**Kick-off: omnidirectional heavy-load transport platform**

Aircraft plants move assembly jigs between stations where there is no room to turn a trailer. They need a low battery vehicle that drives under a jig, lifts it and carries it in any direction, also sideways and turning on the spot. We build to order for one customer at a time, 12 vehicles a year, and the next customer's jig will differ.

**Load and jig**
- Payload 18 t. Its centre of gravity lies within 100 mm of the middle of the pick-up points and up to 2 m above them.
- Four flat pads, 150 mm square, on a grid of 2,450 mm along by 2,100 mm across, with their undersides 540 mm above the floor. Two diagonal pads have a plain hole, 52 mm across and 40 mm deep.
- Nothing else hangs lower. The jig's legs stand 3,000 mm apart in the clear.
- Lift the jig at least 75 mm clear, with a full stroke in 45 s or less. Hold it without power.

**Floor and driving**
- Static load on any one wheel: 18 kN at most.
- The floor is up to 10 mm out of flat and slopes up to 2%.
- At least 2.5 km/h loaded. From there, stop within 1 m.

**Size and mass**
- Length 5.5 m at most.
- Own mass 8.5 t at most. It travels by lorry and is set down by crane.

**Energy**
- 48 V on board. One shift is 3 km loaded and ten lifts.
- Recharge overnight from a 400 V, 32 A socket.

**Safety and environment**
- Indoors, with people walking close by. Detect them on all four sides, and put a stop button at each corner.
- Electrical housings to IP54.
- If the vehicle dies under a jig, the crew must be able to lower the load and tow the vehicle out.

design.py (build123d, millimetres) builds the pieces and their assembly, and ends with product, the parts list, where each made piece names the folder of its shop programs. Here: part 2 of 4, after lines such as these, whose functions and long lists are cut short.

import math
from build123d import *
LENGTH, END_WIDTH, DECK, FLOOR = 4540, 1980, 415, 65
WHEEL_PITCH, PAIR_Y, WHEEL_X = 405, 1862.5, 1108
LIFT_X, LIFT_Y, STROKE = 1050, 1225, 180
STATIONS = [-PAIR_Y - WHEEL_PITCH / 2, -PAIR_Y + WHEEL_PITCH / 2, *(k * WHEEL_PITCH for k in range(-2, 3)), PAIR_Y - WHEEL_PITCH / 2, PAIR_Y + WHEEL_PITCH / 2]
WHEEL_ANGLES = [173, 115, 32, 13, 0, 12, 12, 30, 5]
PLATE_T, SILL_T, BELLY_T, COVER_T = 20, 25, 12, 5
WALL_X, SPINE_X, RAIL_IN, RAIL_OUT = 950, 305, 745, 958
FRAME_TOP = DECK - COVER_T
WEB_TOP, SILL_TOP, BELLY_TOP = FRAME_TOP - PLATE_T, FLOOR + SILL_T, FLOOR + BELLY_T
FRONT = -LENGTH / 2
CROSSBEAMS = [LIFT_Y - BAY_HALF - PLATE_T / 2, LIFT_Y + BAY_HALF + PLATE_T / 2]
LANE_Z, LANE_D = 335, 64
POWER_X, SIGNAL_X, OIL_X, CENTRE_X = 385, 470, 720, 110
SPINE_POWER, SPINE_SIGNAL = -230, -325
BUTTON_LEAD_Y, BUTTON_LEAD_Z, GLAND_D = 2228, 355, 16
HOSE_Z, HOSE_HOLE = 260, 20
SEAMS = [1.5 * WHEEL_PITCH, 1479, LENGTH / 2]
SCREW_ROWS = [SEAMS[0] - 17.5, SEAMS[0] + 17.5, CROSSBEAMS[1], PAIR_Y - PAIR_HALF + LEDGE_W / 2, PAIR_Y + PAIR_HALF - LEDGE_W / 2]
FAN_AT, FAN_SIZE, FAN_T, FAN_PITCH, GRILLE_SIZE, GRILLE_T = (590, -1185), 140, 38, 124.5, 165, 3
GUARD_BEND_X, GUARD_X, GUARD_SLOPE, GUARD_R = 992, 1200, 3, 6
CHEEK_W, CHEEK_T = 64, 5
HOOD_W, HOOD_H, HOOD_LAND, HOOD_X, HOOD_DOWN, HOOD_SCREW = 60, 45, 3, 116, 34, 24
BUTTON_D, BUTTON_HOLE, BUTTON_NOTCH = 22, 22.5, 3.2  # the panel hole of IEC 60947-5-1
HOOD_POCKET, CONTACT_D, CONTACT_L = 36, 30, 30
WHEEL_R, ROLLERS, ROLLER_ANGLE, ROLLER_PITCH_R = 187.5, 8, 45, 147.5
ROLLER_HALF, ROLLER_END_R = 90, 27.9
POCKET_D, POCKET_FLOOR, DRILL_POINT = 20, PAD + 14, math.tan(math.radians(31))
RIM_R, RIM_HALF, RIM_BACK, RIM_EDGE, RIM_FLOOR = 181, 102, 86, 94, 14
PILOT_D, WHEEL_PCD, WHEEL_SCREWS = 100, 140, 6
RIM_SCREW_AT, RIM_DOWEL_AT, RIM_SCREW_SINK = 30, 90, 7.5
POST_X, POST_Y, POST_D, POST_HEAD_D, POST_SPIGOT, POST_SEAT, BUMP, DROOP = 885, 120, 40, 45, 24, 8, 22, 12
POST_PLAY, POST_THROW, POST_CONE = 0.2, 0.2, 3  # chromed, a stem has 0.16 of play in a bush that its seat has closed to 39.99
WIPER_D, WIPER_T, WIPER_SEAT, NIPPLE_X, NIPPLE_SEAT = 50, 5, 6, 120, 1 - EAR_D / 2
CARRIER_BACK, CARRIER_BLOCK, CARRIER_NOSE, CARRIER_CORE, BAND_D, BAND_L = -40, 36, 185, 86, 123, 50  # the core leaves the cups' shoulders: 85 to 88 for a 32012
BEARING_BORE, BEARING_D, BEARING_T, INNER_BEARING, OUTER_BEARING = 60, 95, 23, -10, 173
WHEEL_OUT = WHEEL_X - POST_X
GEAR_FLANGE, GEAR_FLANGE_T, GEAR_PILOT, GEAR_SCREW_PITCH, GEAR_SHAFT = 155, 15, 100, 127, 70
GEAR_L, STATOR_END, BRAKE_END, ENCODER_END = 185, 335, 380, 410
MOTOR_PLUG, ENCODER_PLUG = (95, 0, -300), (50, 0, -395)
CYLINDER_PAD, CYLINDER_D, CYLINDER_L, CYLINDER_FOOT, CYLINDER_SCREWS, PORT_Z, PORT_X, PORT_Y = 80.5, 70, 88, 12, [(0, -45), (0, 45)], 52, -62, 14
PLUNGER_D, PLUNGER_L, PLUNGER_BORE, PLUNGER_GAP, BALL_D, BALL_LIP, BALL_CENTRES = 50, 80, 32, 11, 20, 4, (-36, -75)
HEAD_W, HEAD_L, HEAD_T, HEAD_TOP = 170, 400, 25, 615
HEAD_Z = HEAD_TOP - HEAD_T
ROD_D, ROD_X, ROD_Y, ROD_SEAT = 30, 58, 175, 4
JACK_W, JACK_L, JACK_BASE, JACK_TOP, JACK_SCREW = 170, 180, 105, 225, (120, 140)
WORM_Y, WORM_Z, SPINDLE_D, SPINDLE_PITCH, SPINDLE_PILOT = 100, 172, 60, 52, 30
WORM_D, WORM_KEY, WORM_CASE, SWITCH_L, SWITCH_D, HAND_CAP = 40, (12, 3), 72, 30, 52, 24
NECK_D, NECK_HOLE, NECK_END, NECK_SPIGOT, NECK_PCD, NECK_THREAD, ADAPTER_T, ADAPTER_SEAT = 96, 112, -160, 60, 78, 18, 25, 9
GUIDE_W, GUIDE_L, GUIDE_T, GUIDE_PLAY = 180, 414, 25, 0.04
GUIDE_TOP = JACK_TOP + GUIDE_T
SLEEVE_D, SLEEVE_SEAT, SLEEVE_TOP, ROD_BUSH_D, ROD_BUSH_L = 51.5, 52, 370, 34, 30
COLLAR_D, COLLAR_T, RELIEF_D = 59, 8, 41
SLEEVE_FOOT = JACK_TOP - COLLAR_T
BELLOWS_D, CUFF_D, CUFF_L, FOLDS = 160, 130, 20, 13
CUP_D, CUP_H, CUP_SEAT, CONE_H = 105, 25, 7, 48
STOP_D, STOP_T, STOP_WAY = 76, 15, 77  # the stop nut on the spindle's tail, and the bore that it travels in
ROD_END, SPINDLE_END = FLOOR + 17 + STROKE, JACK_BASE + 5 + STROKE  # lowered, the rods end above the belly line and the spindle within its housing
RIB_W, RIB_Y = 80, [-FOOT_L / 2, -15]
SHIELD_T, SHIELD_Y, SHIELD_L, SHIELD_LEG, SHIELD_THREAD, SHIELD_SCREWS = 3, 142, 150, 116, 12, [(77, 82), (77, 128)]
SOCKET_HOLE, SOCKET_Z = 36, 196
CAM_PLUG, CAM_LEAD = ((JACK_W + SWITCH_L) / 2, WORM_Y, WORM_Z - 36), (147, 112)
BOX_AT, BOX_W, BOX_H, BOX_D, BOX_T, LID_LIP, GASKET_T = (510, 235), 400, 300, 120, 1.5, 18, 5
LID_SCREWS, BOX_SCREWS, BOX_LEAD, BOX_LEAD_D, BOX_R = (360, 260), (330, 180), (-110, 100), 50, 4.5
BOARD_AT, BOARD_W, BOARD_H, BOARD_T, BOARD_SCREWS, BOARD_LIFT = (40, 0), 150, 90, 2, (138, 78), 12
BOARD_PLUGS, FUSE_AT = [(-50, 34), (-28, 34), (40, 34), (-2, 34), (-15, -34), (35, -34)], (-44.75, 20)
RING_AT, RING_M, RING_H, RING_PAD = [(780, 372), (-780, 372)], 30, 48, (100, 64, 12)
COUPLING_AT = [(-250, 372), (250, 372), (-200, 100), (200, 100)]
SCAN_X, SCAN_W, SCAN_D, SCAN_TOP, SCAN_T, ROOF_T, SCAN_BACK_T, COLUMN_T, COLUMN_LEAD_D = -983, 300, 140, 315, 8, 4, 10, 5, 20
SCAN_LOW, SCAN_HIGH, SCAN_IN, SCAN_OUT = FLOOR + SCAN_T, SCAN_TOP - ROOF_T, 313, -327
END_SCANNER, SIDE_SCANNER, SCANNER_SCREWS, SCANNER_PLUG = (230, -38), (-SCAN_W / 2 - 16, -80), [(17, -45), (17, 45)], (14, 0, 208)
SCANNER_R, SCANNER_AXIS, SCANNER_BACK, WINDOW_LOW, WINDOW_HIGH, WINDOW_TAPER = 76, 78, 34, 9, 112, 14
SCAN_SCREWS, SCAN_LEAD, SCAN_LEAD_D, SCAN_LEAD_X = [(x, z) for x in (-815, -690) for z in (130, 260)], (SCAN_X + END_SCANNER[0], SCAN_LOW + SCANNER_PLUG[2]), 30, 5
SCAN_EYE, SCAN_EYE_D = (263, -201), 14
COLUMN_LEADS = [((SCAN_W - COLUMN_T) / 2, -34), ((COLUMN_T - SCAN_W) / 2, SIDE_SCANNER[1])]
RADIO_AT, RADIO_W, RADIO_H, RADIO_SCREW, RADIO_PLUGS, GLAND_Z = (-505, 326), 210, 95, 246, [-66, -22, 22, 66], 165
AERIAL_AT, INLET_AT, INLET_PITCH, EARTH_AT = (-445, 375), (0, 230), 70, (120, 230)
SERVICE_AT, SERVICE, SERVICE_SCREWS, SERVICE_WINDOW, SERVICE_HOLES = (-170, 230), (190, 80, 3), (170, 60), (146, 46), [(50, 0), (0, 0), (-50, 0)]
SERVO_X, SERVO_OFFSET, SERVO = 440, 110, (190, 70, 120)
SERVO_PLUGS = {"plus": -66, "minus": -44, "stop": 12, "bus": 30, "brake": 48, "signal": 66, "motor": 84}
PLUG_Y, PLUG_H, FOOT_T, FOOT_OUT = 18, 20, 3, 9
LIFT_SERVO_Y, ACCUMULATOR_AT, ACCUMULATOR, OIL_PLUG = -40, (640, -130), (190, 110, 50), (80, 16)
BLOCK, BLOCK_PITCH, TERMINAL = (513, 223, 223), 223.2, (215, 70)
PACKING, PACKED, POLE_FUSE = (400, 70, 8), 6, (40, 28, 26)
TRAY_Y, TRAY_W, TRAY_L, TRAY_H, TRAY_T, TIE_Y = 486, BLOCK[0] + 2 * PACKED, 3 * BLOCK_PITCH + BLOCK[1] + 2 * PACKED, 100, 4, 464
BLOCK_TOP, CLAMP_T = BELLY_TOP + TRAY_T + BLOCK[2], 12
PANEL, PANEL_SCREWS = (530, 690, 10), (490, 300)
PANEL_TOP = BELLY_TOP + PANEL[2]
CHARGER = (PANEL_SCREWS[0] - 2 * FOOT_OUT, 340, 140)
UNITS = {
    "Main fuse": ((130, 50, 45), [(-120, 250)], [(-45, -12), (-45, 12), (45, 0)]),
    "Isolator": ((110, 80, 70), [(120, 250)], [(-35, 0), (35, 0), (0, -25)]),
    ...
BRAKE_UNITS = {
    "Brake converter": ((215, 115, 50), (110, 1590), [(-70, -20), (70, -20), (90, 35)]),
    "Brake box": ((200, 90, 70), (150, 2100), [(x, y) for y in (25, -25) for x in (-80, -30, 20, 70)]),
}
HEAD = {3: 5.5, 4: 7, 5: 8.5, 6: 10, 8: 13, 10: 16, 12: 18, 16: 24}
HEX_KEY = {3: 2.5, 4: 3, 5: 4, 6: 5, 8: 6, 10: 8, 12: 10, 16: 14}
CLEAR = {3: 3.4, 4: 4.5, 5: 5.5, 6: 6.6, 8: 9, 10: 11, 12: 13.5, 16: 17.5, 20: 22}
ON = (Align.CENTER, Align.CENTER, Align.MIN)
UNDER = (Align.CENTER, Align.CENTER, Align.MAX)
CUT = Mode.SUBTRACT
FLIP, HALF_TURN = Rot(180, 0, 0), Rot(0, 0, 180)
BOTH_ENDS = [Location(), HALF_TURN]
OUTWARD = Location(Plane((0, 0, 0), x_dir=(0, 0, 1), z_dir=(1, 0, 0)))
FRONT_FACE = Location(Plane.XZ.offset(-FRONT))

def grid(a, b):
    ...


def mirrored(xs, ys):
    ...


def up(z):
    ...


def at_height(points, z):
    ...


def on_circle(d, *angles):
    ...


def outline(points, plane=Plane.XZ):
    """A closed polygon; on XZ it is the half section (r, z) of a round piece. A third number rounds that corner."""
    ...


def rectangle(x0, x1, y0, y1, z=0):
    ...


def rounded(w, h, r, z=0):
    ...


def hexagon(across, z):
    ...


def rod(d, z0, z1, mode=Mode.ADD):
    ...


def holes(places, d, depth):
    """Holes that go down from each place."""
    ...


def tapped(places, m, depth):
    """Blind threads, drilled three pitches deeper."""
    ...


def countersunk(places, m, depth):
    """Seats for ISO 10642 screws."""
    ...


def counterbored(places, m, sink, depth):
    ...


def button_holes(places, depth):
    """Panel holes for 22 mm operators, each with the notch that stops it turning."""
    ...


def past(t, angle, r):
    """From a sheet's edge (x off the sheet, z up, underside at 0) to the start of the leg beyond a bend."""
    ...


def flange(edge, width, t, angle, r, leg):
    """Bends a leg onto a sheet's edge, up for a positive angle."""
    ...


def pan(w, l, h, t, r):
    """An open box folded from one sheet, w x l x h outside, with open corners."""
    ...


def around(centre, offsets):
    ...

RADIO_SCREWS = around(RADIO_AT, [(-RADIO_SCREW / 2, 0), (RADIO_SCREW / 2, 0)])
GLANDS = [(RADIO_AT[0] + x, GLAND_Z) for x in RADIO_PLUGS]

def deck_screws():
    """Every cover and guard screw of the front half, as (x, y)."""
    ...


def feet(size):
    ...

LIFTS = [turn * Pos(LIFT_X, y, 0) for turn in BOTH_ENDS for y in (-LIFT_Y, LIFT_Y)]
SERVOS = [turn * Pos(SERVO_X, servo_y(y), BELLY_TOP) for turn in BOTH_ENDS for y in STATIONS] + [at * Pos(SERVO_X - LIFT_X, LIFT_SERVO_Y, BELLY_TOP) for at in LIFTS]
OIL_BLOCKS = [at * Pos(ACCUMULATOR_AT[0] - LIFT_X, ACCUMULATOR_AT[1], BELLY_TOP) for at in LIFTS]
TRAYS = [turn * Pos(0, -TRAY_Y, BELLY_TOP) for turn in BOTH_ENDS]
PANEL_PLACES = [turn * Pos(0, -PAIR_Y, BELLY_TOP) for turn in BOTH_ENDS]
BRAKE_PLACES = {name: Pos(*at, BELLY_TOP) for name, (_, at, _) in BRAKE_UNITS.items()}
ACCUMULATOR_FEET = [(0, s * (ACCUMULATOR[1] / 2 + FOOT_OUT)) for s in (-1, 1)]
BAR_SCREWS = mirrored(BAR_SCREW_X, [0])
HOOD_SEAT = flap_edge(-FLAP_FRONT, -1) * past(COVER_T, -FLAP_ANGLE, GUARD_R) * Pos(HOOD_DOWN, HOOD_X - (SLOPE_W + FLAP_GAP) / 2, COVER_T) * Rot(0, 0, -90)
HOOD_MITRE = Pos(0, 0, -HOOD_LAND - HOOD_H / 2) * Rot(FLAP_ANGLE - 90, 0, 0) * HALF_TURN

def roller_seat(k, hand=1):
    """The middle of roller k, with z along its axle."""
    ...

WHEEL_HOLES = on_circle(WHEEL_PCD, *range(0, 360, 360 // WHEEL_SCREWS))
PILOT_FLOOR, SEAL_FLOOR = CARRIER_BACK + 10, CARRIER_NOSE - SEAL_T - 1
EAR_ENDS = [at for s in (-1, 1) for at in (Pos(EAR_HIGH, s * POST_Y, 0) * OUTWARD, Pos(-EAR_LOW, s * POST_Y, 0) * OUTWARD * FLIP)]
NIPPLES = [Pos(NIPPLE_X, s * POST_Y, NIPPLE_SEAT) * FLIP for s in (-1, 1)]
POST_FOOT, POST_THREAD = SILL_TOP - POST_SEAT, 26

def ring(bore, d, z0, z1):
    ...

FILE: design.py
def gear_output(bore, key_w, key_out):
    with BuildPart() as output:
        revolve(outline([(0, -72), (bore / 2, -72), (bore / 2, 5), (bore / 2 + 1, 6), (GEAR_SHAFT / 2, 6), (GEAR_SHAFT / 2, -60), (60, -60), (60, -110), (11.2, -110), (11.2, -80), (0, -80)]))
        extrude(rectangle(0, bore / 2 + key_out + 0.3, -key_w / 2, key_w / 2, 6), -74, mode=CUT)
    return output.part


def make_stator():
    corner = [(65, -42), (65, 42), (42, 65), (-42, 65), (-65, 42), (-65, -42), (-42, -65), (42, -65)]
    with BuildPart() as stator:
        extrude(outline(corner, Plane.XY.offset(-STATOR_END)), STATOR_END - GEAR_L, dir=(0, 0, 1))
        with Locations(Pos(MOTOR_PLUG) * OUTWARD):
            Cylinder(13, 32, align=UNDER)
        revolve(outline([(0, -GEAR_L), (11.03, -GEAR_L), (11.03, -204.95), (35.5, -204.95), (35.5, -315.05), (11.03, -315.05), (11.03, -STATOR_END), (0, -STATOR_END)]), mode=CUT)
    return stator.part


def make_rotor():
    with BuildPart() as rotor:
        revolve(outline([(0, -82), (11, -82), (11, -205), (35, -205), (35, -315), (11, -315), (11, -352), (42, -352), (42, -360), (5, -360), (5, -400), (0, -400)]))
    return rotor.part


def make_brake():
    with BuildPart() as brake:
        revolve(outline([(12, -STATOR_END), (56, -STATOR_END), (56, 4 - BRAKE_END), (52, -BRAKE_END), (6, -BRAKE_END), (6, -360.2), (43, -360.2), (43, -351.8), (12, -351.8)]))
    return brake.part


def make_encoder():
    with BuildPart() as encoder:
        rod(58, -BRAKE_END, -ENCODER_END)
        with Locations(Pos(ENCODER_PLUG) * OUTWARD):
            Cylinder(8, 26, align=UNDER)
        rod(10.4, -BRAKE_END, -401, CUT)
    return encoder.part


# The bought cylinder pushes through a rod with a captive ball at each end, so it takes no side load. Plunger, rod and seat hang from z = 0, the rail's underside
PLUNGER_FOOT = WEB_TOP - PLUNGER_GAP - PLUNGER_L - WHEEL_R - CYLINDER_PAD


def make_cylinder_barrel():
    with BuildPart() as barrel:
        rod(CYLINDER_D, 0, CYLINDER_L)
        extrude(rounded(24, 2 * CYLINDER_SCREWS[1][1] + 22, 10), CYLINDER_FOOT)
        holes(at_height(CYLINDER_SCREWS, CYLINDER_FOOT), CLEAR[8], CYLINDER_FOOT)
        extrude(rectangle(PORT_X + 16, -20, -PORT_Y - 12, PORT_Y + 12, PORT_Z - 13), 26)
        with Locations(*[Pos(PORT_X, s * PORT_Y, PORT_Z) * OUTWARD for s in (-1, 1)]):
            Cylinder(8, 16, align=ON)
        rod(PLUNGER_D + 0.06, PLUNGER_FOOT - BUMP - 1, CYLINDER_L, CUT)
    return barrel.part


def ball(z, mode=Mode.ADD):
    with Locations((0, 0, z)):
        Sphere(BALL_D / 2, mode=mode)


def make_plunger():
    with BuildPart() as plunger:
        rod(PLUNGER_D, -PLUNGER_GAP, -PLUNGER_GAP - PLUNGER_L)
        rod(PLUNGER_BORE, -PLUNGER_GAP, BALL_CENTRES[1] + BALL_LIP, CUT)
        ball(BALL_CENTRES[1], CUT)
    return plunger.part


def make_push_rod():
    with BuildPart() as push:
        rod(BALL_D - 4, *BALL_CENTRES)
        for z in BALL_CENTRES:
            ball(z)
    return push.part


def make_rod_seat():
    with BuildPart() as seat:
        rod(40, 0, 3 - PLUNGER_GAP)
        rod(PLUNGER_BORE - 6, 0, BALL_CENTRES[0] - BALL_LIP)
        ball(BALL_CENTRES[0], CUT)
        holes([Pos()], 10, 20)
    return seat.part


# ---- Lift: the origin is on the floor under the spindle

RODS, ROD_SEAT_D, SINK = grid(2 * ROD_X, 2 * ROD_Y), ROD_D + 0.05, 13
NECK_TOP = HEAD_Z - CUFF_L - STROKE
WORM = Pos(0, WORM_Y, WORM_Z) * OUTWARD
NUT_FOOT, NUT_TOP, WORM_FLANGE = SPINDLE_END + STOP_T, NECK_TOP - 10, NECK_END - ADAPTER_T
NECK_SCREWS = on_circle(NECK_PCD, 0, 90, 180, 270)


def make_jack_housing():
    with BuildPart() as housing:
        extrude(rounded(JACK_W, JACK_L, 8, JACK_BASE), JACK_TOP - JACK_BASE)
        with Locations(WORM):
            Cylinder(WORM_CASE / 2, JACK_W)
        rod(CUFF_D - GUIDE_PLAY, JACK_TOP, GUIDE_TOP + CUFF_L + 2)  # the turned collar centres the guide plate on the spindle
        chamfer(housing.faces().sort_by(Axis.Z)[-1].edges(), 1)
        rod(104, JACK_TOP, NECK_TOP)
        with Locations(WORM * Pos(0, 0, -JACK_W / 2)):  # the motor's neck, which passes the wall without touching it
            Cylinder(NECK_D / 2, -NECK_END - JACK_W / 2, align=UNDER)
            Cylinder(NECK_SPIGOT / 2 - 0.01, 6 - NECK_END - JACK_W / 2, align=UNDER)
        revolve(outline([(0, JACK_BASE + 3), (STOP_WAY / 2, JACK_BASE + 3), (STOP_WAY / 2, 119.95), (50.05, 119.95), (50.05, 150), (76, 150), (76, 194), (44.05, 194), (44.05, NUT_TOP + 0.05), (30.05, NUT_TOP + 0.05), (30.05, NECK_TOP), (0, NECK_TOP)]), mode=CUT)
        with Locations(WORM):
            Cylinder(WORM_D / 2 + 0.03, -2 * WORM_FLANGE, mode=CUT)
            Cylinder(25.5, 100.1, mode=CUT)
        holes([WORM * Pos(0, 0, NECK_END) * at * FLIP for at in NECK_SCREWS], 8, NECK_THREAD)
        holes(at_height(grid(*JACK_SCREW), JACK_TOP), 12, 24)
        holes([at * FLIP for at in at_height(grid(*JACK_SCREW), JACK_BASE)], 12, 26)
    return housing.part


def make_jack_spindle():  # raised, its stop nut meets the lifting nut, so that the drive's push stays inside the jack
    with BuildPart() as spindle:
        rod(SPINDLE_D, SPINDLE_END, HEAD_Z)
        rod(STOP_D, SPINDLE_END, NUT_FOOT)
        rod(CUFF_D, HEAD_Z - CUFF_L, HEAD_Z)
        rod(SPINDLE_PILOT - 0.04, HEAD_Z, HEAD_Z + 8)
        holes(at_height(grid(SPINDLE_PITCH, SPINDLE_PITCH), HEAD_Z), 12, CUFF_L)
        holes([Pos(0, 0, HEAD_Z + 8)], 12, 28)
    return spindle.part


def make_jack_wheel():
    with BuildPart() as wheel:
        revolve(outline([(STOP_WAY / 2, 120), (50, 120), (50, 152), (74.8, 152), (74.8, 192), (44, 192), (44, NUT_TOP), (30.05, NUT_TOP), (30.05, NUT_FOOT), (STOP_WAY / 2, NUT_FOOT)]))
    return wheel.part


def make_jack_worm():
    with BuildPart() as worm:
        rod(WORM_D - 0.02, WORM_FLANGE - 40, JACK_W / 2 + SWITCH_L)
        rod(50, -50, 50)
        extrude(rectangle(0, WORM_D / 2 + WORM_KEY[1], -WORM_KEY[0] / 2, WORM_KEY[0] / 2, WORM_FLANGE - 36), 36)
    return worm.part


def make_cam_switch():  # its case gears the worm to the cams and to a hand shaft, which lowers the load and lies under a screw cap
    hand = (SOCKET_Z - WORM_Z, WORM_Y - SHIELD_Y)
    with BuildPart() as switch:
        with BuildSketch(Plane.XY.offset(JACK_W / 2)):
            SlotCenterPoint((hand[0] / 2, hand[1] / 2), hand, SWITCH_D)
        extrude(amount=SWITCH_L)
        extrude(Pos(*hand) * hexagon(HAND_CAP, JACK_W / 2 + SWITCH_L), 20)
        with Locations(Pos(CAM_PLUG[2] - WORM_Z, 0, CAM_PLUG[0]) * OUTWARD):
            Cylinder(6, 12, align=ON)
        rod(WORM_D + 0.5, JACK_W / 2, JACK_W / 2 + SWITCH_L, CUT)
    return switch.part


def make_motor_flange():  # centres the gearmotor on the jack itself; the gearmotor's side is z = 0
    with BuildPart() as plate:
        extrude(rounded(GEAR_FLANGE, GEAR_FLANGE, 14), -ADAPTER_T)
        holes([Pos()], GEAR_PILOT, ADAPTER_SEAT)
        holes([Pos()], NECK_SPIGOT, ADAPTER_T)
        countersunk([Pos(0, 0, -ADAPTER_SEAT) * at for at in NECK_SCREWS], 8, ADAPTER_T)
        holes(at_height(grid(GEAR_SCREW_PITCH, GEAR_SCREW_PITCH), 0), 12, ADAPTER_T)
    return plate.part


def make_guide_plate():
    with BuildPart() as plate:
        extrude(rounded(GUIDE_W, GUIDE_L, 10), GUIDE_T)
        holes([Pos(0, 0, GUIDE_T)], CUFF_D, GUIDE_T)
        holes(at_height(RODS, GUIDE_T), SLEEVE_SEAT, GUIDE_T)
        counterbored(at_height(grid(*JACK_SCREW), GUIDE_T), 12, SINK, GUIDE_T)
        tapped(at_height(SHIELD_SCREWS, GUIDE_T), 6, SHIELD_THREAD)
    return plate.part


# A sleeve is pressed in from below, up to its collar
SLEEVE_L, SEAT_TOP = SLEEVE_TOP - SLEEVE_FOOT, GUIDE_TOP - SLEEVE_FOOT
SLEEVE_COLLAR = [(COLLAR_D / 2 - 0.5, 0), (COLLAR_D / 2, 0.5), (COLLAR_D / 2, COLLAR_T)]
SLEEVE = [*SLEEVE_COLLAR, (SLEEVE_SEAT / 2 + 0.02, COLLAR_T), (SLEEVE_SEAT / 2 + 0.02, SEAT_TOP), (SLEEVE_D / 2, SEAT_TOP + 2), (SLEEVE_D / 2, SLEEVE_L - 2), (SLEEVE_D / 2 - 2, SLEEVE_L)]
SLEEVE_BORE = [(ROD_BUSH_D / 2 + 0.5, 0), (ROD_BUSH_D / 2, -1), (ROD_BUSH_D / 2, -ROD_BUSH_L), (ROD_D / 2 + 0.5, -ROD_BUSH_L)]
RELIEF_L = ROD_END - SLEEVE_FOOT
SLEEVE_RELIEF = [(RELIEF_D / 2 + 1, 0), (RELIEF_D / 2, -1), (RELIEF_D / 2, -RELIEF_L), *[(r, z - RELIEF_L) for r, z in SLEEVE_BORE]]  # the lower bush sits where the raised rod ends


def make_guide_sleeve():
    with BuildPart() as sleeve:
        revolve(outline(SLEEVE + [(r, SLEEVE_L + z) for r, z in SLEEVE_BORE] + [(r, -z) for r, z in reversed(SLEEVE_RELIEF)]))
    return sleeve.part


ROD_L, ROD_THREAD = HEAD_Z + ROD_SEAT - ROD_END, 25


def make_guide_rod():
    with BuildPart() as bar:
        rod(ROD_D, 0, ROD_L)
        chamfer(bar.edges().filter_by(GeomType.CIRCLE), 1)
        tapped([Pos(0, 0, ROD_L)], 12, ROD_THREAD)
    return bar.part


def make_lift_head():
    with BuildPart() as head:
        extrude(rounded(HEAD_W, HEAD_L, 6), HEAD_T)
        holes([Pos(0, 0, HEAD_T)], SPINDLE_PILOT, HEAD_T)
        counterbored(at_height(RODS + grid(SPINDLE_PITCH, SPINDLE_PITCH), HEAD_T), 12, SINK, HEAD_T)
        holes([at * FLIP for at in at_height(RODS, 0)], ROD_SEAT_D, ROD_SEAT)
    return head.part


CUP_FOOT = [(CLEAR[12] / 2, -8), (SPINDLE_PILOT / 2 - 1, -8), (SPINDLE_PILOT / 2 - 0.03, -7), (SPINDLE_PILOT / 2 - 0.03, 0), (CUP_D / 2, 0)]
# The cups' rims and the cones' shoulders carry the jig at one height
CUP_RIM = [(CUP_D / 2, CUP_H - 2), (CUP_D / 2 - 2, CUP_H)]
CUP_TOP = [*CUP_RIM, (32, CUP_H), (27, CUP_H - 5), (10, CUP_H - 5)]
CONE_TOP = [*CUP_RIM, (25, CUP_H), (15, CONE_H - 2), (13, CONE_H), (10, CONE_H)]


def locator(top):
    with BuildPart() as part:
        revolve(outline([*CUP_FOOT, *top, (10, CUP_SEAT), (CLEAR[12] / 2, CUP_SEAT)]))
    return part.part


def make_load_cup():
    return locator(CUP_TOP)


def make_load_cone():
    return locator(CONE_TOP)


BELLOWS_L = HEAD_Z - GUIDE_TOP


def make_bellows():
    step = (BELLOWS_L - 2 * CUFF_L) / (2 * FOLDS)
    inside = [(CUFF_D / 2, 0), *[(BELLOWS_D / 2 - 2 if k % 2 else CUFF_D / 2, CUFF_L + k * step) for k in range(2 * FOLDS + 1)], (CUFF_D / 2, BELLOWS_L)]
    with BuildPart() as bellows:
        revolve(outline(inside + [(r + 2, z) for r, z in reversed(inside)]))
        add(ring(CUFF_D + 2, CUFF_D + 6, BELLOWS_L - 16, BELLOWS_L - 4))
    return bellows.part


def make_bellows_clip():
    with BuildPart() as clip:
        rod(CUFF_D + 6, 0, 12)
        with Locations((0, CUFF_D / 2 + 6, 0)):
            Box(24, 10, 12, align=ON)
        rod(CUFF_D + 4, 0, 12, CUT)
    return clip.part


SHIELD_EDGE = Pos(GUIDE_W / 2 + 2, SHIELD_Y, 0)
SHIELD_KNEE = SHIELD_EDGE * past(SHIELD_T, -25, SHIELD_T) * Pos(50, 0, 0)


def make_switch_shield():
    (x, y0), (_, y1) = SHIELD_SCREWS
    edge = SHIELD_EDGE.position.X
    with BuildPart() as shield:
        extrude(rectangle(x - 10, edge, y0 - 17, y1 + 17), SHIELD_T)
        flange(Pos(edge, (y0 + y1) / 2, 0), y1 - y0 + 34, SHIELD_T, -25, SHIELD_T, 50)
        with Locations(SHIELD_KNEE):
            Box(46, SHIELD_L, SHIELD_T, align=(Align.MAX, Align.CENTER, Align.MIN))
        flange(SHIELD_KNEE, SHIELD_L, SHIELD_T, -65, SHIELD_T, SHIELD_LEG)
        holes(at_height(SHIELD_SCREWS, SHIELD_T), CLEAR[6], SHIELD_T)
        holes([Pos(JACK_W, SHIELD_Y, SOCKET_Z - GUIDE_TOP) * OUTWARD], SOCKET_HOLE, JACK_W / 2)  # passes a 24 mm socket to the hand shaft
    return shield.part


# ---- Fittings on the end plates: z points out of the plate, y is up

BOX_BODY = (BOX_W - 8, BOX_H - 8, BOX_D - BOX_T - 0.65 * GASKET_T)
BOARD_HOLES = around(BOARD_AT, grid(*BOARD_SCREWS))


def channel(width, height, depth, t, r):
    """A sheet with both ends bent up, width x height x depth outside."""
    flat = width - 2 * (t + r)
    Box(flat, height, t, align=ON)
    for turn in BOTH_ENDS:
        flange(turn * Pos(flat / 2, 0, 0), height, t, 90, r, depth - t - r)


def make_box_body():
    """A bought terminal box with a threaded post in each corner; its back is drilled to order."""
    w, h, depth = BOX_BODY
    with BuildPart() as body:
        extrude(rounded(w, h, BOX_R + BOX_T), depth)
        extrude(rounded(w - 2 * BOX_T, h - 2 * BOX_T, BOX_R, BOX_T), depth, mode=CUT)
        for corner in at_height(grid(w - 27, h - 27), depth - 8):
            extrude(corner * rounded(26, 26, BOX_R + 1), 3)
        with Locations(*at_height(grid(*LID_SCREWS), BOX_D - BOX_T)):
            Cylinder(6, 14, align=UNDER)
        holes(at_height(grid(*LID_SCREWS), BOX_D - BOX_T), 6, 14)
        holes(at_height(grid(*BOX_SCREWS), BOX_T), CLEAR[6], BOX_T)
        holes([Pos(*BOX_LEAD, BOX_T)], BOX_LEAD_D, BOX_T)
        holes(at_height(BOARD_HOLES, BOX_T), 4.2, BOX_T)
    return body.part


def make_box_lid():
    with BuildPart() as lid:
        extrude(rounded(BOX_W, BOX_H, 4), LID_LIP)
        fillet(lid.faces().sort_by(Axis.Z)[0].edges(), 2 * BOX_T)
        extrude(rounded(BOX_W - 2 * BOX_T, BOX_H - 2 * BOX_T, 4 - BOX_T, BOX_T), LID_LIP, mode=CUT)
        holes(at_height(grid(*LID_SCREWS), BOX_T), CLEAR[6], BOX_T)
    return lid.part


def make_lid_gasket():
    with BuildPart() as gasket:
        with BuildSketch():
            Rectangle(BOX_W - 6, BOX_H - 6)
            RectangleRounded(BOX_W - 24, BOX_H - 24, 3, mode=CUT)
        extrude(amount=GASKET_T)
    return gasket.part


def make_stop_board():
    with BuildPart() as board:
        extrude(rounded(BOARD_W, BOARD_H, 3), BOARD_T)
        holes(at_height(grid(*BOARD_SCREWS), BOARD_T), 3.2, BOARD_T)
        holes([Pos(*FUSE_AT, BOARD_T)], 2.7, BOARD_T)
    return board.part


def load_ring(swing):
    with BuildPart() as bow:
        with BuildSketch():
            with Locations((0, -44)):
                RectangleRounded(112, 108, 35)
                RectangleRounded(72, 68, 18, mode=CUT)
        extrude(amount=10, both=True)
        chamfer(bow.edges().filter_by(Plane.XY), 5)
    with BuildPart() as shackle:
        with BuildSketch():
            with Locations((0, -7)):
                RectangleRounded(72, 84, 22)
        extrude(amount=RING_H)
        with Locations(Pos(0, -36, 24) * Rot(-swing, 0, 0)):
            add(bow.part)
        rod(RING_M + 0.5, 0, RING_H, CUT)
    return shackle.part


# Seen from above, about the middle of the column; the end plate is at y = 0
ROOF = [(SCAN_IN, -2), (SCAN_OUT + 40, -2, 6), (SCAN_OUT + 8, -34, 6), (SCAN_OUT + 8, -140, 6), (SCAN_OUT + 43, -175, 6), (125, -175, 6), (150, -215, 6), (SCAN_IN - 60, -215, 6), (SCAN_IN, -155, 6)]
SCAN_FLOOR = [(SCAN_IN, -2), (SCAN_OUT, -2, 40), (SCAN_OUT, -168, 55), (210, -197, 8), (222, -218, 8), (SCAN_IN, -218, 55)]
# One scanner looks ahead, its mirror about level with the box's lid; the other looks sideways, its mirror 17 outside the wheels
SCANNERS = [Pos(*END_SCANNER) * Rot(0, 0, -90), Pos(*SIDE_SCANNER) * HALF_TURN]
COLUMN = Pos(0, -SCAN_D - SCAN_BACK_T, (SCAN_LOW + SCAN_HIGH) / 2) * HALF_TURN * Location(Plane.XZ)
COLUMN_GROMMETS = [Pos(x, y, SCAN_LEAD[1]) * OUTWARD for x, y in COLUMN_LEADS]


def make_scanner_roof():
    with BuildPart() as roof:
        extrude(outline(ROOF, Plane.XY), ROOF_T, dir=(0, 0, 1))
    return roof.part


def make_scanner_floor():
    with BuildPart() as floor:
        extrude(outline(SCAN_FLOOR, Plane.XY), SCAN_T, dir=(0, 0, 1))
        holes([Pos(*SCAN_EYE, SCAN_T)], SCAN_EYE_D, SCAN_T)
        countersunk([at * Pos(*p) * FLIP for at in SCANNERS for p in SCANNER_SCREWS], 8, SCAN_T)
    return floor.part


def make_scanner_column():
    with BuildPart() as column:
        channel(SCAN_W, SCAN_HIGH - SCAN_LOW, SCAN_D, COLUMN_T, GUARD_R)
        with Locations(*[COLUMN.inverse() * at for at in COLUMN_GROMMETS]):
            Cylinder(COLUMN_LEAD_D / 2, 2 * COLUMN_T, mode=CUT)
    return column.part


def make_scanner_back():
    with BuildPart() as back:
        extrude(rectangle(10 - END_WIDTH / 2, SCAN_X + SCAN_IN, SCAN_LOW, SCAN_HIGH), SCAN_BACK_T)
        holes(at_height(SCAN_SCREWS, SCAN_BACK_T), 10, SCAN_BACK_T)
        holes([Pos(*SCAN_LEAD, SCAN_BACK_T)], SCAN_LEAD_D, SCAN_BACK_T)
    return back.part


def scanner_plan(z, shrink=0):
    """Flat behind, and round about the mirror's axis."""
    r = SCANNER_R - shrink
    with BuildSketch(Plane.XY.offset(z)) as plan:
        with BuildLine():
            Polyline((SCANNER_AXIS, r), (0, r), (0, -r), (SCANNER_AXIS, -r))
            CenterArc((SCANNER_AXIS, 0), r, -90, 180)
        make_face()
    return plan.sketch


def window_opening(mode):
    extrude(outline([(SCANNER_BACK, WINDOW_LOW, 26), (160, WINDOW_LOW), (160, WINDOW_HIGH), (SCANNER_BACK, WINDOW_HIGH, 10)]), 80, both=True, mode=mode)


def make_scanner_display():
    """A panel in the bevel above the window."""
    with BuildPart() as display:
        loft([scanner_plan(170), scanner_plan(195, 16)], ruled=True)
        loft([scanner_plan(170, 3), scanner_plan(195, 19)], ruled=True, mode=CUT)
        extrude(Location(Plane.YZ) * Pos(0, 182.5) * rounded(76, 19, 4, 100), 60, mode=Mode.INTERSECT)
    return display.part


def make_scanner_housing():
    with BuildPart() as housing:
        extrude(scanner_plan(0), 170)
        window_opening(CUT)
        loft([scanner_plan(170), scanner_plan(195, 16)], ruled=True)
        extrude(rectangle(SCANNER_PLUG[0], 60, -35, 35, 195), 25)
        add(make_scanner_display(), mode=CUT)
        holes([Pos(*p) * FLIP for p in SCANNER_SCREWS], 8, 14)
    return housing.part


def make_scanner_window():
    """The plain cone that the beam passes."""
    with BuildPart() as window:
        loft([scanner_plan(WINDOW_LOW, 3 + WINDOW_TAPER), scanner_plan(WINDOW_HIGH, 3)], ruled=True)
        window_opening(Mode.INTERSECT)
    return window.part


RADIO_BASE, RADIO_OUT, RADIO_FACE, RADIO_TIER, RADIO_STEP, RADIO_END = 90, 106, 138, -9, 16, 12
RADIO_PANE, RADIO_PANES, RADIO_SOCKETS = (40, 36), mirrored([70], [18]), [-60, 0, 60]


def make_radio_base():
    """A finned holder on a strap."""
    with BuildPart() as base:
        extrude(rounded(RADIO_W - 30, RADIO_H - 25, 14), RADIO_BASE)
        with Locations((0, 0, 14)), GridLocations(16, RADIO_H - 25, 9, 2):
            Box(8, 12, RADIO_BASE - 28, align=ON, mode=CUT)
        extrude(rounded(RADIO_SCREW + 20, 30, 6), FOOT_T)
        holes([Pos(s * RADIO_SCREW / 2, 0, FOOT_T) for s in (-1, 1)], CLEAR[6], FOOT_T)
    return base.part


def make_radio_front():
    """The upper tier carries a brow, two panes and a sunk field between its end caps; the lower tier stands back under the terminal cover."""
    top, back, inside = RADIO_H / 2, RADIO_FACE - RADIO_STEP, RADIO_W / 2 - RADIO_END
    with BuildPart() as front:
        extrude(outline([(-top, RADIO_BASE), (top - 2, RADIO_BASE, 4), (top - 2, RADIO_FACE + 3, 3), (top - 7, RADIO_FACE + 3), (top - 9, RADIO_FACE - 2), (RADIO_TIER, RADIO_FACE - 2, 2), (RADIO_TIER, back), (-top, back)], Plane.YZ), inside, both=True)
        cap = [(-top, RADIO_BASE, 6), (top, RADIO_BASE, 10), (top, RADIO_FACE + 4, 10), (RADIO_TIER, RADIO_FACE + 4, 8), (RADIO_TIER - 10, back + 6, 6), (-top, back + 6, 8)]
        for side in (-1, 1):
            extrude(outline(cap, Plane.YZ.offset(side * inside)), RADIO_END, dir=(side, 0, 0))
            end = Plane((side * RADIO_W / 2, RADIO_PANES[0][1], (RADIO_BASE + RADIO_FACE) / 2 + 2), x_dir=(0, 1, 0), z_dir=(side, 0, 0))
            extrude(end * rounded(42, 34, 12), 5, taper=30)
            holes([Location(end) * Pos(-44, -side * 7, 0)], 9, 4)
        for at in RADIO_PANES:
            extrude(Pos(*at) * rounded(*RADIO_PANE, 4, RADIO_FACE), -6, mode=CUT)
        extrude(Pos(0, RADIO_PANES[0][1] - 2) * rounded(80, 30, 4, RADIO_FACE), -5, mode=CUT)
    return front.part


def make_radio_cover():
    inside, back = RADIO_W / 2 - RADIO_END - 1, RADIO_FACE - RADIO_STEP
    with BuildPart() as lid:
        extrude(outline([(-RADIO_H / 2, back), (RADIO_TIER - 2, back), (RADIO_TIER - 2, RADIO_FACE - 4, 2), (-RADIO_H / 2, RADIO_FACE - 4, 6)], Plane.YZ), inside, both=True)
        holes(at_height(mirrored([inside - 12], [-27]), RADIO_FACE - 4), 9, 3)
    return lid.part


def make_radio_pane():
    with BuildPart() as pane:
        extrude(rounded(*RADIO_PANE, 4), 2)
    return pane.part


def make_radio_socket():
    """An aerial socket with its cap on."""
    with BuildPart() as socket:
        extrude(hexagon(19, 0), 5)
        revolve(outline([(0, 0), (6, 0), (6, 8), (9, 8), (9, 18), (7, 20), (0, 20)]))
    return socket.part


def make_radio_plug():
    with BuildPart() as plug:
        extrude(hexagon(24, 0), 5)
        revolve(outline([(0, 0), (9, 0), (9, 8), (12, 8), (12, 22), (10, 22), (10, 42), (6, 52), (0, 52)]))
    return plug.part


def make_aerial():
    with BuildPart() as aerial:
        rod(12, -14, 0)
        extrude(hexagon(19, 0), 24)
        with Locations(Pos(0, 0, 15) * Rot(-90, 0, 0)):
            Cone(5, 2.5, 80, align=ON)
    return aerial.part

def make_inlet():  # IEC 60309, 32 A, five poles
    with BuildPart() as inlet:
        extrude(rounded(INLET_PITCH + 20, INLET_PITCH + 20, 8), 6)
        rod(70, 0, 55)
        rod(54, -PLATE_T - 15, 0)
        rod(63, 12, 55, CUT)
        with Locations((0, 0, 12)), PolarLocations(15, 5):
            Cylinder(3, 36, align=ON)
        holes(at_height(grid(INLET_PITCH, INLET_PITCH), 6), CLEAR[6], 6)
    return inlet.part


def make_stop_button():
    with BuildPart() as button:
        revolve(outline([(0, -18), (BUTTON_D / 2, -18), (BUTTON_D / 2, 0), (14, 0), (14, 5), (9, 5), (9, 10), (18, 10), (18, 16), (13, 20), (0, 21)]))
    return button.part


def make_contact_block():  # its collar is the button's nut
    with BuildPart() as block:
        revolve(outline([(BUTTON_D / 2, 0), (CONTACT_D / 2, 0), (CONTACT_D / 2, 2 - CONTACT_L), (CONTACT_D / 2 - 2, -CONTACT_L), (0, -CONTACT_L), (0, -17), (BUTTON_D / 2, -17)]))
    return block.part


def make_fan():
    with BuildPart() as fan:
        extrude(rounded(FAN_SIZE, FAN_SIZE, 8), -FAN_T)
        rod(FAN_SIZE - 8, 0, -FAN_T, CUT)
        rod(52, -3, -FAN_T)
        with Locations((0, 0, -FAN_T)):
            Box(FAN_SIZE - 4, 8, 3, align=ON)
        with Locations(*[Rot(0, 0, k * 72) * Pos(43, 0, -FAN_T / 2) * Rot(35, 0, 0) for k in range(5)]):
            Box(38, 34, 2)
        holes(at_height(grid(FAN_PITCH, FAN_PITCH), 0), 5, FAN_T)
    return fan.part


# ---- Electrics and hydraulics

def unit(size, plugs, footing=None, fins=0):
    """A bought unit on feet, with its plugs on top."""
    length, width, height = size
    footing = footing or feet(size)
    with BuildPart() as case:
        Box(length, width, height, align=ON)
        with Locations(*footing):
            Box(2 * FOOT_OUT + 4, 2 * FOOT_OUT + 4, FOOT_T, align=ON)
        holes(at_height(footing, FOOT_T), CLEAR[6], FOOT_T)
        with Locations(*at_height(plugs, height)):
            Box(16, 18, PLUG_H, align=ON)
        for k in range(fins):
            with Locations(((k - (fins - 1) / 2) * 16, -width / 2, 0)):
                Box(9, 20, height - 12, align=ON, mode=CUT)
    return case.part


def make_servo_drive():
    return unit(SERVO, [(x, s * PLUG_Y) for x in SERVO_PLUGS.values() for s in (-1, 1)], fins=10)


CHARGER_PLUGS = [(130, 130), (90, 130), (0, -130), (-110, 130)]


def make_charger():
    return unit(CHARGER, CHARGER_PLUGS, grid(*PANEL_SCREWS), fins=24)


OIL_PLUGS = {-1: (OIL_PLUG[0], -OIL_PLUG[1]), 0: (-OIL_PLUG[0], 0), 1: OIL_PLUG}


def make_manifold():
    return unit(ACCUMULATOR, OIL_PLUGS.values(), ACCUMULATOR_FEET)


def make_accumulator():
    with BuildPart() as accumulator:
        add(make_manifold())
        with Locations((-25, 0, ACCUMULATOR[2])):
            add(revolve(outline([(0, 0), (16, 0), (16, 14), (37, 20, 16), (37, 90, 16), (10, 94), (10, 104), (0, 104)]), mode=Mode.PRIVATE))
    return accumulator.part


def panel_places(name):
    return [Pos(x, y - PAIR_Y, PANEL_TOP) for x, y in UNITS[name][1]]


def make_panel():
    with BuildPart() as panel:
        extrude(rounded(PANEL[0], PANEL[1], 8), PANEL[2])
        holes(at_height(grid(*PANEL_SCREWS), PANEL[2]), CLEAR[6], PANEL[2])
        holes(at_height([p for size, spots, _ in UNITS.values() for spot in spots for p in around(spot, feet(size))], PANEL[2]), 6, PANEL[2])
    return panel.part


def make_battery():
    with BuildPart() as block:
        Box(*BLOCK, align=ON)
        chamfer(block.faces().sort_by(Axis.Z)[0].edges(), 4)
        with Locations(*[(TERMINAL[0], s * TERMINAL[1], BLOCK[2]) for s in (-1, 1)]):
            Cylinder(10, 26, align=ON)
        with Locations((0, 0, BLOCK[2])), GridLocations(120, 0, 4, 1):
            Cylinder(14, 4, align=ON)
    return block.part


def make_battery_tray():
    with BuildPart() as tray:
        pan(TRAY_W + 2 * TRAY_T, TRAY_L + 2 * TRAY_T, TRAY_H, TRAY_T, TRAY_T)
    return tray.part


def make_packing():
    with BuildPart() as pad:
        Box(*PACKING, align=ON)
    return pad.part


def make_pole_fuse():
    with BuildPart() as holder:
        extrude(rectangle(POLE_FUSE[1] / 2 - POLE_FUSE[0], POLE_FUSE[1] / 2, -POLE_FUSE[1] / 2, POLE_FUSE[1] / 2), POLE_FUSE[2])
        rod(20, 0, POLE_FUSE[2], CUT)
    return holder.part


def make_service_plate():
    with BuildPart() as plate:
        extrude(rounded(SERVICE[0], SERVICE[1], 6), SERVICE[2])
        holes(at_height(grid(*SERVICE_SCREWS), SERVICE[2]), CLEAR[6], SERVICE[2])
        button_holes(at_height(SERVICE_HOLES, SERVICE[2]), SERVICE[2])
    return plate.part


OPERATOR = [(0, -50), (10, -50), (10, -16), (BUTTON_D / 2, -16), (BUTTON_D / 2, 0), (15, 0)]


def make_key_switch():
    with BuildPart() as switch:
        revolve(outline([*OPERATOR, (15, 4), (12, 8), (0, 8)]))
        with Locations((0, 0, 8)):
            Box(2.5, 9, 6, align=UNDER, mode=CUT)
    return switch.part


def make_rescue_socket():  # drawn with its cap on
    with BuildPart() as socket:
        revolve(outline([*OPERATOR, (15, 3), (13, 3), (13, 15), (11, 17), (0, 17)]))
    return socket.part


def make_panel_nut():
    with BuildPart() as nut:
        extrude(hexagon(27, 0), 5)
        rod(BUTTON_D, 0, 5, CUT)
    return nut.part


def cable_entry(hole, wall, leads):
    with BuildPart() as plug:
        revolve(outline([(0, -wall), (hole / 2 - 1, -wall), (hole / 2 + 0.4, 3 - wall), (hole / 2 + 0.4, 0), (hole / 2 + 4, 0), (hole / 2 + 4, 3), (0, 3)]))
        holes(at_height(leads, 3), 7, wall + 3)
    return plug.part


def make_battery_clamp():
    with BuildPart() as clamp:
        Box(60, 2 * TIE_Y + 34, CLAMP_T, align=ON)
        holes([Pos(0, s * TIE_Y, CLAMP_T) for s in (-1, 1)], CLEAR[10], CLAMP_T)
    return clamp.part


def grommet(hole, wall, rim):
    r, lip = hole / 2, wall / 2
    with BuildPart() as part:
        revolve(outline([(r - 4, -lip - rim), (r + rim, -lip - rim), (r + rim, -lip), (r, -lip), (r, lip), (r + rim, lip), (r + rim, lip + rim), (r - 4, lip + rim)]))
    return part.part


def make_earth_stud():
    with BuildPart() as stud:
        rod(8, -14, 24)
        extrude(hexagon(13, 0), 6)
        rod(16, 6, 9)
        extrude(hexagon(13, 9), 6.5)
    return stud.part


# ---- Standard parts

def cap_screw(m, length):
    with BuildPart() as screw:
        revolve(outline([(0, -length), (m / 2, -length), (m / 2, 0), (HEAD[m] / 2, 0), (HEAD[m] / 2, 0.9 * m), (HEAD[m] / 2 - 0.1 * m, m), (0, m)]))
        extrude(hexagon(HEX_KEY[m], m), -0.55 * m, mode=CUT)
    return screw.part


def flat_screw(m, length):
    with BuildPart() as screw:
        revolve(outline([(0, -length), (m / 2, -length), (m / 2, -0.62 * m), (1.12 * m, 0), (0, 0)]))
        extrude(hexagon({6: 4, 8: 5, 10: 6, 12: 8}[m], 0), -0.44 * m, mode=CUT)
    return screw.part


def button_screw(m, length):
    with BuildPart() as screw:
        revolve(outline([(0, -length), (m / 2, -length), (m / 2, 0), (0.9 * m, 0), (0.85 * m, 0.2 * m), (0.4 * m, 0.55 * m), (0, 0.55 * m)]))
        extrude(hexagon(0.6 * m, 0.55 * m), -0.33 * m, mode=CUT)
    return screw.part


def hex_bolt(m, length):
    with BuildPart() as bolt:
        rod(m, -length, 0)
        extrude(hexagon(1.5 * m, 0), 0.625 * m)
    return bolt.part


def pin(d, z0, z1):
    with BuildPart() as part:
        rod(d, z0, z1)
    return part.part


def make_gland():
    with BuildPart() as gland:
        revolve(outline([(0, -8), (8, -8), (8, 0), (7.6, 0), (7.6, 5.5), (10.6, 5.5), (10.6, 19), (7.6, 25), (0, 25)]))
        extrude(hexagon(19, 0), 3.5)
        rod(10, -8, 25, CUT)
    return gland.part


# ---- Where each copy stands

def halves(*places):
    """The places and their twins after half a turn of the vehicle."""
    return [turn * at for turn in BOTH_ENDS for at in places]


def each(parents, *children):
    return [parent * child for parent in parents for child in children]


def mirror_place(at):
    plane = Plane(at)
    flip = lambda v: Vector(v.X, -v.Y, v.Z)
    return Location(Plane(flip(plane.origin), x_dir=-flip(plane.x_dir), z_dir=flip(plane.z_dir)))


ACROSS, ALONG = Location(Plane.XZ), Location(Plane.YZ)
SECTIONS = {"Middle": [0], "Lift": [-LIFT_Y, LIFT_Y], "End": [-PAIR_Y, PAIR_Y]}
MODULES = halves(*[Pos(POST_X, y, WHEEL_R) * OUTWARD for y in STATIONS])
# The hands form an X seen from above; the two middle wheels differ
HANDS = [1 if y < 0 or (y == 0 and side == 0) else -1 for side in (0, 1) for y in STATIONS]
HUBS = [at * Rot(0, 0, angle) for at, angle in zip(MODULES, 2 * WHEEL_ANGLES)]
WHEELS = each(HUBS, up(WHEEL_OUT))
ROLLER_PLACES = [at * roller_seat(k, hand) for at, hand in zip(WHEELS, HANDS) for k in range(ROLLERS)]
ROLLER_ENDS = each(ROLLER_PLACES, up(ROLLER_HALF), FLIP * up(ROLLER_HALF))
BEARINGS = [up(OUTER_BEARING) * FLIP, up(INNER_BEARING)]
GEARS, LIFT_GEARS = each(MODULES, up(CARRIER_BACK)), each(LIFTS, WORM * up(WORM_FLANGE))
GEAR_SCREWS = [at * FLIP for at in at_height(grid(GEAR_SCREW_PITCH, GEAR_SCREW_PITCH), -GEAR_FLANGE_T)]
UPRIGHT = halves(*[Pos(POST_X, y, 0) for y in STATIONS])
POSTS = each(UPRIGHT, Pos(POST_THROW, -POST_Y, 0), Pos(POST_THROW, POST_Y, 0))
BARRELS = each(UPRIGHT, up(WHEEL_R + CYLINDER_PAD))
ENDS = halves(FRONT_FACE)
HOOD_SEATS = halves(up(FRAME_TOP) * HOOD_SEAT, up(FRAME_TOP) * mirror_place(HOOD_SEAT))
HOODS = each(HOOD_SEATS, HOOD_MITRE.inverse())
SCAN_GUARDS = halves(Pos(SCAN_X, FRONT, 0))
SCANNER_PLACES = each(SCAN_GUARDS, *each([up(SCAN_LOW)], *SCANNERS))
BOX, RADIO, INLET, AERIAL = ENDS[0] * Pos(*BOX_AT), ENDS[0] * Pos(*RADIO_AT), ENDS[1] * Pos(*INLET_AT), ENDS[1] * Pos(*AERIAL_AT)
BOARD, LID = BOX * Pos(*BOARD_AT, BOARD_LIFT), BOX * up(BOX_D) * FLIP
EARTH = ENDS[1] * Pos(*EARTH_AT, -PLATE_T) * FLIP
RINGS = each(ENDS, *at_height(RING_AT, RING_PAD[2]))
FANS = halves(Pos(*FAN_AT, FRAME_TOP))
GRILLES = each(FANS, up(COVER_T), up(-FAN_T) * FLIP)
SERVICE_PLATE = ENDS[1] * Pos(*SERVICE_AT)
MAIN_KEY, SELECTOR, RESCUE = each([SERVICE_PLATE], *at_height(SERVICE_HOLES, SERVICE[2]))
BATTERIES = each(TRAYS, *[Pos(0, (k - 1.5) * BLOCK_PITCH, TRAY_T) for k in range(4)])
BULKHEAD_Y = [-PAIR_Y, *((k + 0.5) * WHEEL_PITCH for k in range(-2, 2)), PAIR_Y]
CROSS_BARS = halves(Pos(0, -SEAMS[0], WEB_TOP))

PLACES = {
    "Front plate": ENDS[:1], "Rear plate": ENDS[1:],
    "Crossbeam": halves(*[Pos(0, PLATE_T / 2 - y, 0) * ACROSS for y in CROSSBEAMS]),
    "Bulkhead": halves(*[Pos(0, y + PLATE_T / 2, 0) * ACROSS for y in BULKHEAD_Y]),
    **{f"{kind} wall": halves(*[Pos(WALL_X - PLATE_T, y, 0) * ALONG for y in ys]) for kind, ys in SECTIONS.items()},
    **{f"{kind} sill": halves(*[Pos(0, y, FLOOR) for y in ys]) for kind, ys in SECTIONS.items()},
    **{f"{kind} rail": halves(*[Pos(0, y, WEB_TOP) for y in ys]) for kind, ys in SECTIONS.items()},
    "Middle spine": halves(Pos(SPINE_X - PLATE_T, 0, 0) * ALONG),
    "Lift spine": each(LIFTS, Pos(SPINE_X - PLATE_T - LIFT_X, 0, 0) * ALONG), "End spine": halves(*[Pos(x, -PAIR_Y, 0) * ALONG for x in (SPINE_X - PLATE_T, -SPINE_X)]),
    "Jack foot": each(LIFTS, Pos(-LIFT_X, 0, FLOOR)), "Lift rib": each(LIFTS, *[Pos(-LIFT_X, y + PLATE_T, 0) * ACROSS for y in RIB_Y]),
    "Middle belly": [up(FLOOR)], "Lift belly": halves(Pos(0, -LIFT_Y, FLOOR)), "End belly": halves(Pos(0, -PAIR_Y, FLOOR)),
    "Ledge": halves(*[Pos(0, -y, WEB_TOP) for y in SCREW_ROWS[3:]]),
    "Ring pad": each(ENDS, *at_height(RING_AT, 0)),
    "Cheek": halves(Pos(END_WIDTH / 2 - CHEEK_T, FRONT + PLATE_T, FRAME_TOP) * ALONG, Pos(END_WIDTH / 2, -FRONT - PLATE_T, FRAME_TOP) * HALF_TURN * ALONG),
    "Cross bar": CROSS_BARS, "Bar screw": each(CROSS_BARS, *at_height(BAR_SCREWS, PLATE_T)),
    "Grommet": halves(*[Pos(x, y, LANE_Z) * ACROSS for x in (POWER_X, SIGNAL_X, OIL_X) for y in BULKHEAD_Y + CROSSBEAMS + [-y for y in CROSSBEAMS]],
                      *[Pos(x, y, LANE_Z) * ACROSS for x, y in mirrored([CENTRE_X], CROSSBEAMS)],
                      *[Pos(x, y - PAIR_Y, LANE_Z) * ALONG for x, y in mirrored([SPINE_X - PLATE_T / 2], [SPINE_POWER, SPINE_SIGNAL])]),
    "Hose grommet": each(LIFTS[::3], Pos(SPINE_X - PLATE_T / 2 - LIFT_X, ACCUMULATOR_AT[1], HOSE_Z) * ALONG),
    "Centre cover": [up(FRAME_TOP)], **{name: halves(up(FRAME_TOP)) for name in ("Lift cover", "End cover", "Middle guard", "End guard", "End guard mirrored")},
    "Deck screw": halves(*at_height(deck_screws(), DECK)),
    "Fan": FANS, "Fan grille": GRILLES, "Fan screw": each(GRILLES, *at_height(grid(FAN_PITCH, FAN_PITCH), GRILLE_T)),
    "Button hood": HOODS, "Stop button": HOODS, "Contact block": each(HOODS, up(-HOOD_LAND)), "Hood screw": each(HOOD_SEATS, *[Pos(s * HOOD_SCREW, 0, -COVER_T) * FLIP for s in (-1, 1)]),

    "Carrier": MODULES, "Post": each(POSTS, up(POST_FOOT)), "Post screw": each(POSTS, up(FLOOR) * FLIP),
    "Post bush": each(each(MODULES, *EAR_ENDS), up(-WIPER_SEAT)), "Wiper": each(each(MODULES, *EAR_ENDS), up(-WIPER_SEAT)), "Grease nipple": each(MODULES, *NIPPLES),
    "Cylinder barrel": BARRELS, "Cylinder screw": each(BARRELS, *at_height(CYLINDER_SCREWS, CYLINDER_FOOT)),
    **{name: each(UPRIGHT, up(WEB_TOP)) for name in ("Plunger", "Push rod", "Rod seat")}, "Plunger screw": each(UPRIGHT, up(FRAME_TOP)),
    "Bearing cup": each(MODULES, *BEARINGS), "Bearing cone": each(MODULES, *BEARINGS), "Lip seal": each(MODULES, up(SEAL_FLOOR)),
    "Hub": HUBS, "Key": HUBS, "Locknut": each(HUBS, up(INNER_BEARING)),
    **{f"Wheel {part}": GEARS for part in ("gear housing", "stator", "rotor", "brake", "encoder")},
    "Wheel gear output": each(HUBS, up(CARRIER_BACK)), "Wheel gear screw": each(GEARS, *GEAR_SCREWS),
    "Rim": each([at for at, hand in zip(WHEELS, HANDS) if hand > 0], Location(), FLIP),
    "Rim mirrored": each([at for at, hand in zip(WHEELS, HANDS) if hand < 0], Location(), FLIP),
    "Rim dowel": each(WHEELS, *each([up(-12)], *on_circle(WHEEL_PCD, RIM_DOWEL_AT, -RIM_DOWEL_AT))),
    "Rim screw": [at * up(RIM_FLOOR - RIM_SCREW_SINK) * p for at, hand in zip(WHEELS, HANDS) for p in on_circle(WHEEL_PCD, hand * RIM_SCREW_AT, hand * RIM_SCREW_AT + 180)],
    "Wheel screw": each(WHEELS, *each([up(RIM_FLOOR)], *WHEEL_HOLES)),
    "Roller core": ROLLER_PLACES, "Tread": ROLLER_PLACES, "Needle bearing": ROLLER_ENDS,
    "Roller axle": ROLLER_PLACES, "Axle screw": each(ROLLER_ENDS, up(POCKET_FLOOR - ROLLER_HALF)),

    **{name: LIFTS for name in ("Jack housing", "Jack spindle", "Jack wheel")}, "Jack worm": each(LIFTS, WORM), "Cam switch": each(LIFTS, WORM),
    "Jack screw": each(LIFTS, *[at * FLIP for at in at_height(grid(*JACK_SCREW), FLOOR)]),
    "Motor flange": each(LIFT_GEARS, FLIP), "Flange screw": each(each(LIFT_GEARS, FLIP * up(-ADAPTER_SEAT)), *NECK_SCREWS),
    **{f"Lift {part}": LIFT_GEARS for part in ("gear housing", "gear output", "stator", "rotor", "brake", "encoder")}, "Lift gear screw": each(LIFT_GEARS, *GEAR_SCREWS),
    "Guide plate": each(LIFTS, up(JACK_TOP)), "Guide screw": each(LIFTS, *at_height(grid(*JACK_SCREW), GUIDE_TOP - SINK)),
    "Guide sleeve": each(LIFTS, *at_height(RODS, SLEEVE_FOOT)), "Rod bush": each(each(LIFTS, *at_height(RODS, 0)), up(SLEEVE_TOP), up(ROD_END) * FLIP),
    "Guide rod": each(LIFTS, *at_height(RODS, ROD_END)),
    "Lift head": each(LIFTS, up(HEAD_Z)), "Head screw": each(LIFTS, *at_height(RODS + grid(SPINDLE_PITCH, SPINDLE_PITCH), HEAD_TOP - SINK)),
    "Load cup": each(LIFTS[::2], up(HEAD_TOP)), "Load cone": each(LIFTS[1::2], up(HEAD_TOP)), "Cup screw": each(LIFTS, up(HEAD_TOP + CUP_SEAT)),
    "Bellows": each(LIFTS, up(HEAD_Z - BELLOWS_L)), "Bellows clip": each(LIFTS, up(GUIDE_TOP + 4)),
    "Switch shield": each(LIFTS, up(GUIDE_TOP)), "Shield screw": each(LIFTS, *at_height(SHIELD_SCREWS, GUIDE_TOP + SHIELD_T)),

    "Box body": [BOX], "Box screw": each([BOX], *at_height(grid(*BOX_SCREWS), BOX_T)),
    "Box entry": [BOX * Pos(*BOX_LEAD, BOX_T)], "Scanner entry": each(ENDS, Pos(*SCAN_LEAD, -PLATE_T) * FLIP),
    "Service plate": [SERVICE_PLATE], "Service screw": each([SERVICE_PLATE], *at_height(grid(*SERVICE_SCREWS), SERVICE[2])),
    "Key switch": [MAIN_KEY], "Release selector": [SELECTOR], "Rescue socket": [RESCUE], "Panel nut": each([MAIN_KEY, SELECTOR, RESCUE], up(-SERVICE[2]) * FLIP),
    "Box lid": [LID], "Lid gasket": [LID * up(BOX_T)], "Lid screw": each([BOX], *at_height(grid(*LID_SCREWS), BOX_D)),
    "Stop board": [BOARD], "Standoff": each([BOX], *at_height(BOARD_HOLES, 0)), "Board screw": each([BOARD], *at_height(grid(*BOARD_SCREWS), BOARD_T)),
    "Load ring": RINGS[::2], "Raised load ring": RINGS[1::2], "Ring bolt": each(RINGS, up(RING_H)), "Coupling bolt": each(ENDS, *at_height(COUPLING_AT, 0)),
    "Scanner floor": each(SCAN_GUARDS, up(FLOOR)), "Scanner roof": each(SCAN_GUARDS, up(SCAN_HIGH)), "Scanner back": ENDS,
    "Scanner column": each(SCAN_GUARDS, COLUMN),
    "Guard screw": each(ENDS, *[at * FLIP for at in at_height(SCAN_SCREWS, -PLATE_T)]),
    "Scanner housing": SCANNER_PLACES, "Scanner window": SCANNER_PLACES, "Scanner display": SCANNER_PLACES, "Scanner screw": each(SCANNER_PLACES, *[at * FLIP for at in at_height(SCANNER_SCREWS, -SCAN_T)]),
    "Radio base": [RADIO], "Radio front": [RADIO], "Radio plug": [RADIO * Pos(x, -RADIO_H / 2, RADIO_OUT) * Rot(90, 0, 0) for x in RADIO_PLUGS],
    "Radio cover": [RADIO], "Radio pane": each([RADIO], *at_height(RADIO_PANES, RADIO_FACE - 6)), "Radio socket": [RADIO * Pos(x, RADIO_H / 2 - 2, RADIO_OUT) * Rot(-90, 0, 0) for x in RADIO_SOCKETS],
    "Radio screw": each(ENDS[:1], *at_height(RADIO_SCREWS, FOOT_T)), "Earth stud": [EARTH],
    "Gland": each(ENDS[:1], *at_height(GLANDS, 0)) + each(LIFTS, Pos(WALL_X - LIFT_X, *CAM_LEAD) * OUTWARD)
    + halves(*[Pos(WALL_X - PLATE_T, s * BUTTON_LEAD_Y, BUTTON_LEAD_Z) * OUTWARD * FLIP for s in (-1, 1)]),
    "Scanner grommet": each(SCAN_GUARDS, *COLUMN_GROMMETS),
    "Aerial": [AERIAL], "Inlet": [INLET], "Inlet screw": each([INLET], *at_height(grid(INLET_PITCH, INLET_PITCH), 6)),

    "Servo drive": SERVOS, "Accumulator": OIL_BLOCKS[:3], "Manifold": OIL_BLOCKS[3:], "Charger": PANEL_PLACES[1:], "Panel": PANEL_PLACES[:1],
    "Foot screw": each(SERVOS, *at_height(feet(SERVO), FOOT_T)) + each(OIL_BLOCKS, *at_height(ACCUMULATOR_FEET, FOOT_T)) + each(PANEL_PLACES[1:], *at_height(grid(*PANEL_SCREWS), FOOT_T))
    + [at * foot for name, at in BRAKE_PLACES.items() for foot in at_height(feet(BRAKE_UNITS[name][0]), FOOT_T)],
    "Panel screw": each(PANEL_PLACES[:1], *at_height(grid(*PANEL_SCREWS), PANEL[2])),
    **{name: panel_places(name) for name in UNITS}, "Unit screw": [at for name, (size, _, _) in UNITS.items() for at in each(panel_places(name), *at_height(feet(size), FOOT_T))],
    **{name: [at] for name, at in BRAKE_PLACES.items()},
    "Battery tray": TRAYS, "Battery": BATTERIES, "Pole fuse": each(BATTERIES[::4], Pos(TERMINAL[0], -TERMINAL[1], BLOCK[2] + 4)),
    "Packing": each(each(TRAYS, *BOTH_ENDS), *[Rot(0, 0, turn) * Pos(along, out / 2, TRAY_H / 2) * ACROSS for turn, along, out in [(0, 0, TRAY_L), (90, -BLOCK_PITCH, TRAY_W), (90, BLOCK_PITCH, TRAY_W)]]),
    "Battery clamp": each(TRAYS, up(BLOCK_TOP - BELLY_TOP)), "Tie screw": each(TRAYS, *at_height([(0, -TIE_Y), (0, TIE_Y)], BLOCK_TOP - BELLY_TOP + CLAMP_T)),
}


def placed(name, piece):
    return [at * piece for at in PLACES[name]]


def panel_unit(name):
    size, _, plugs = (UNITS | BRAKE_UNITS)[name]
    return unit(size, plugs)
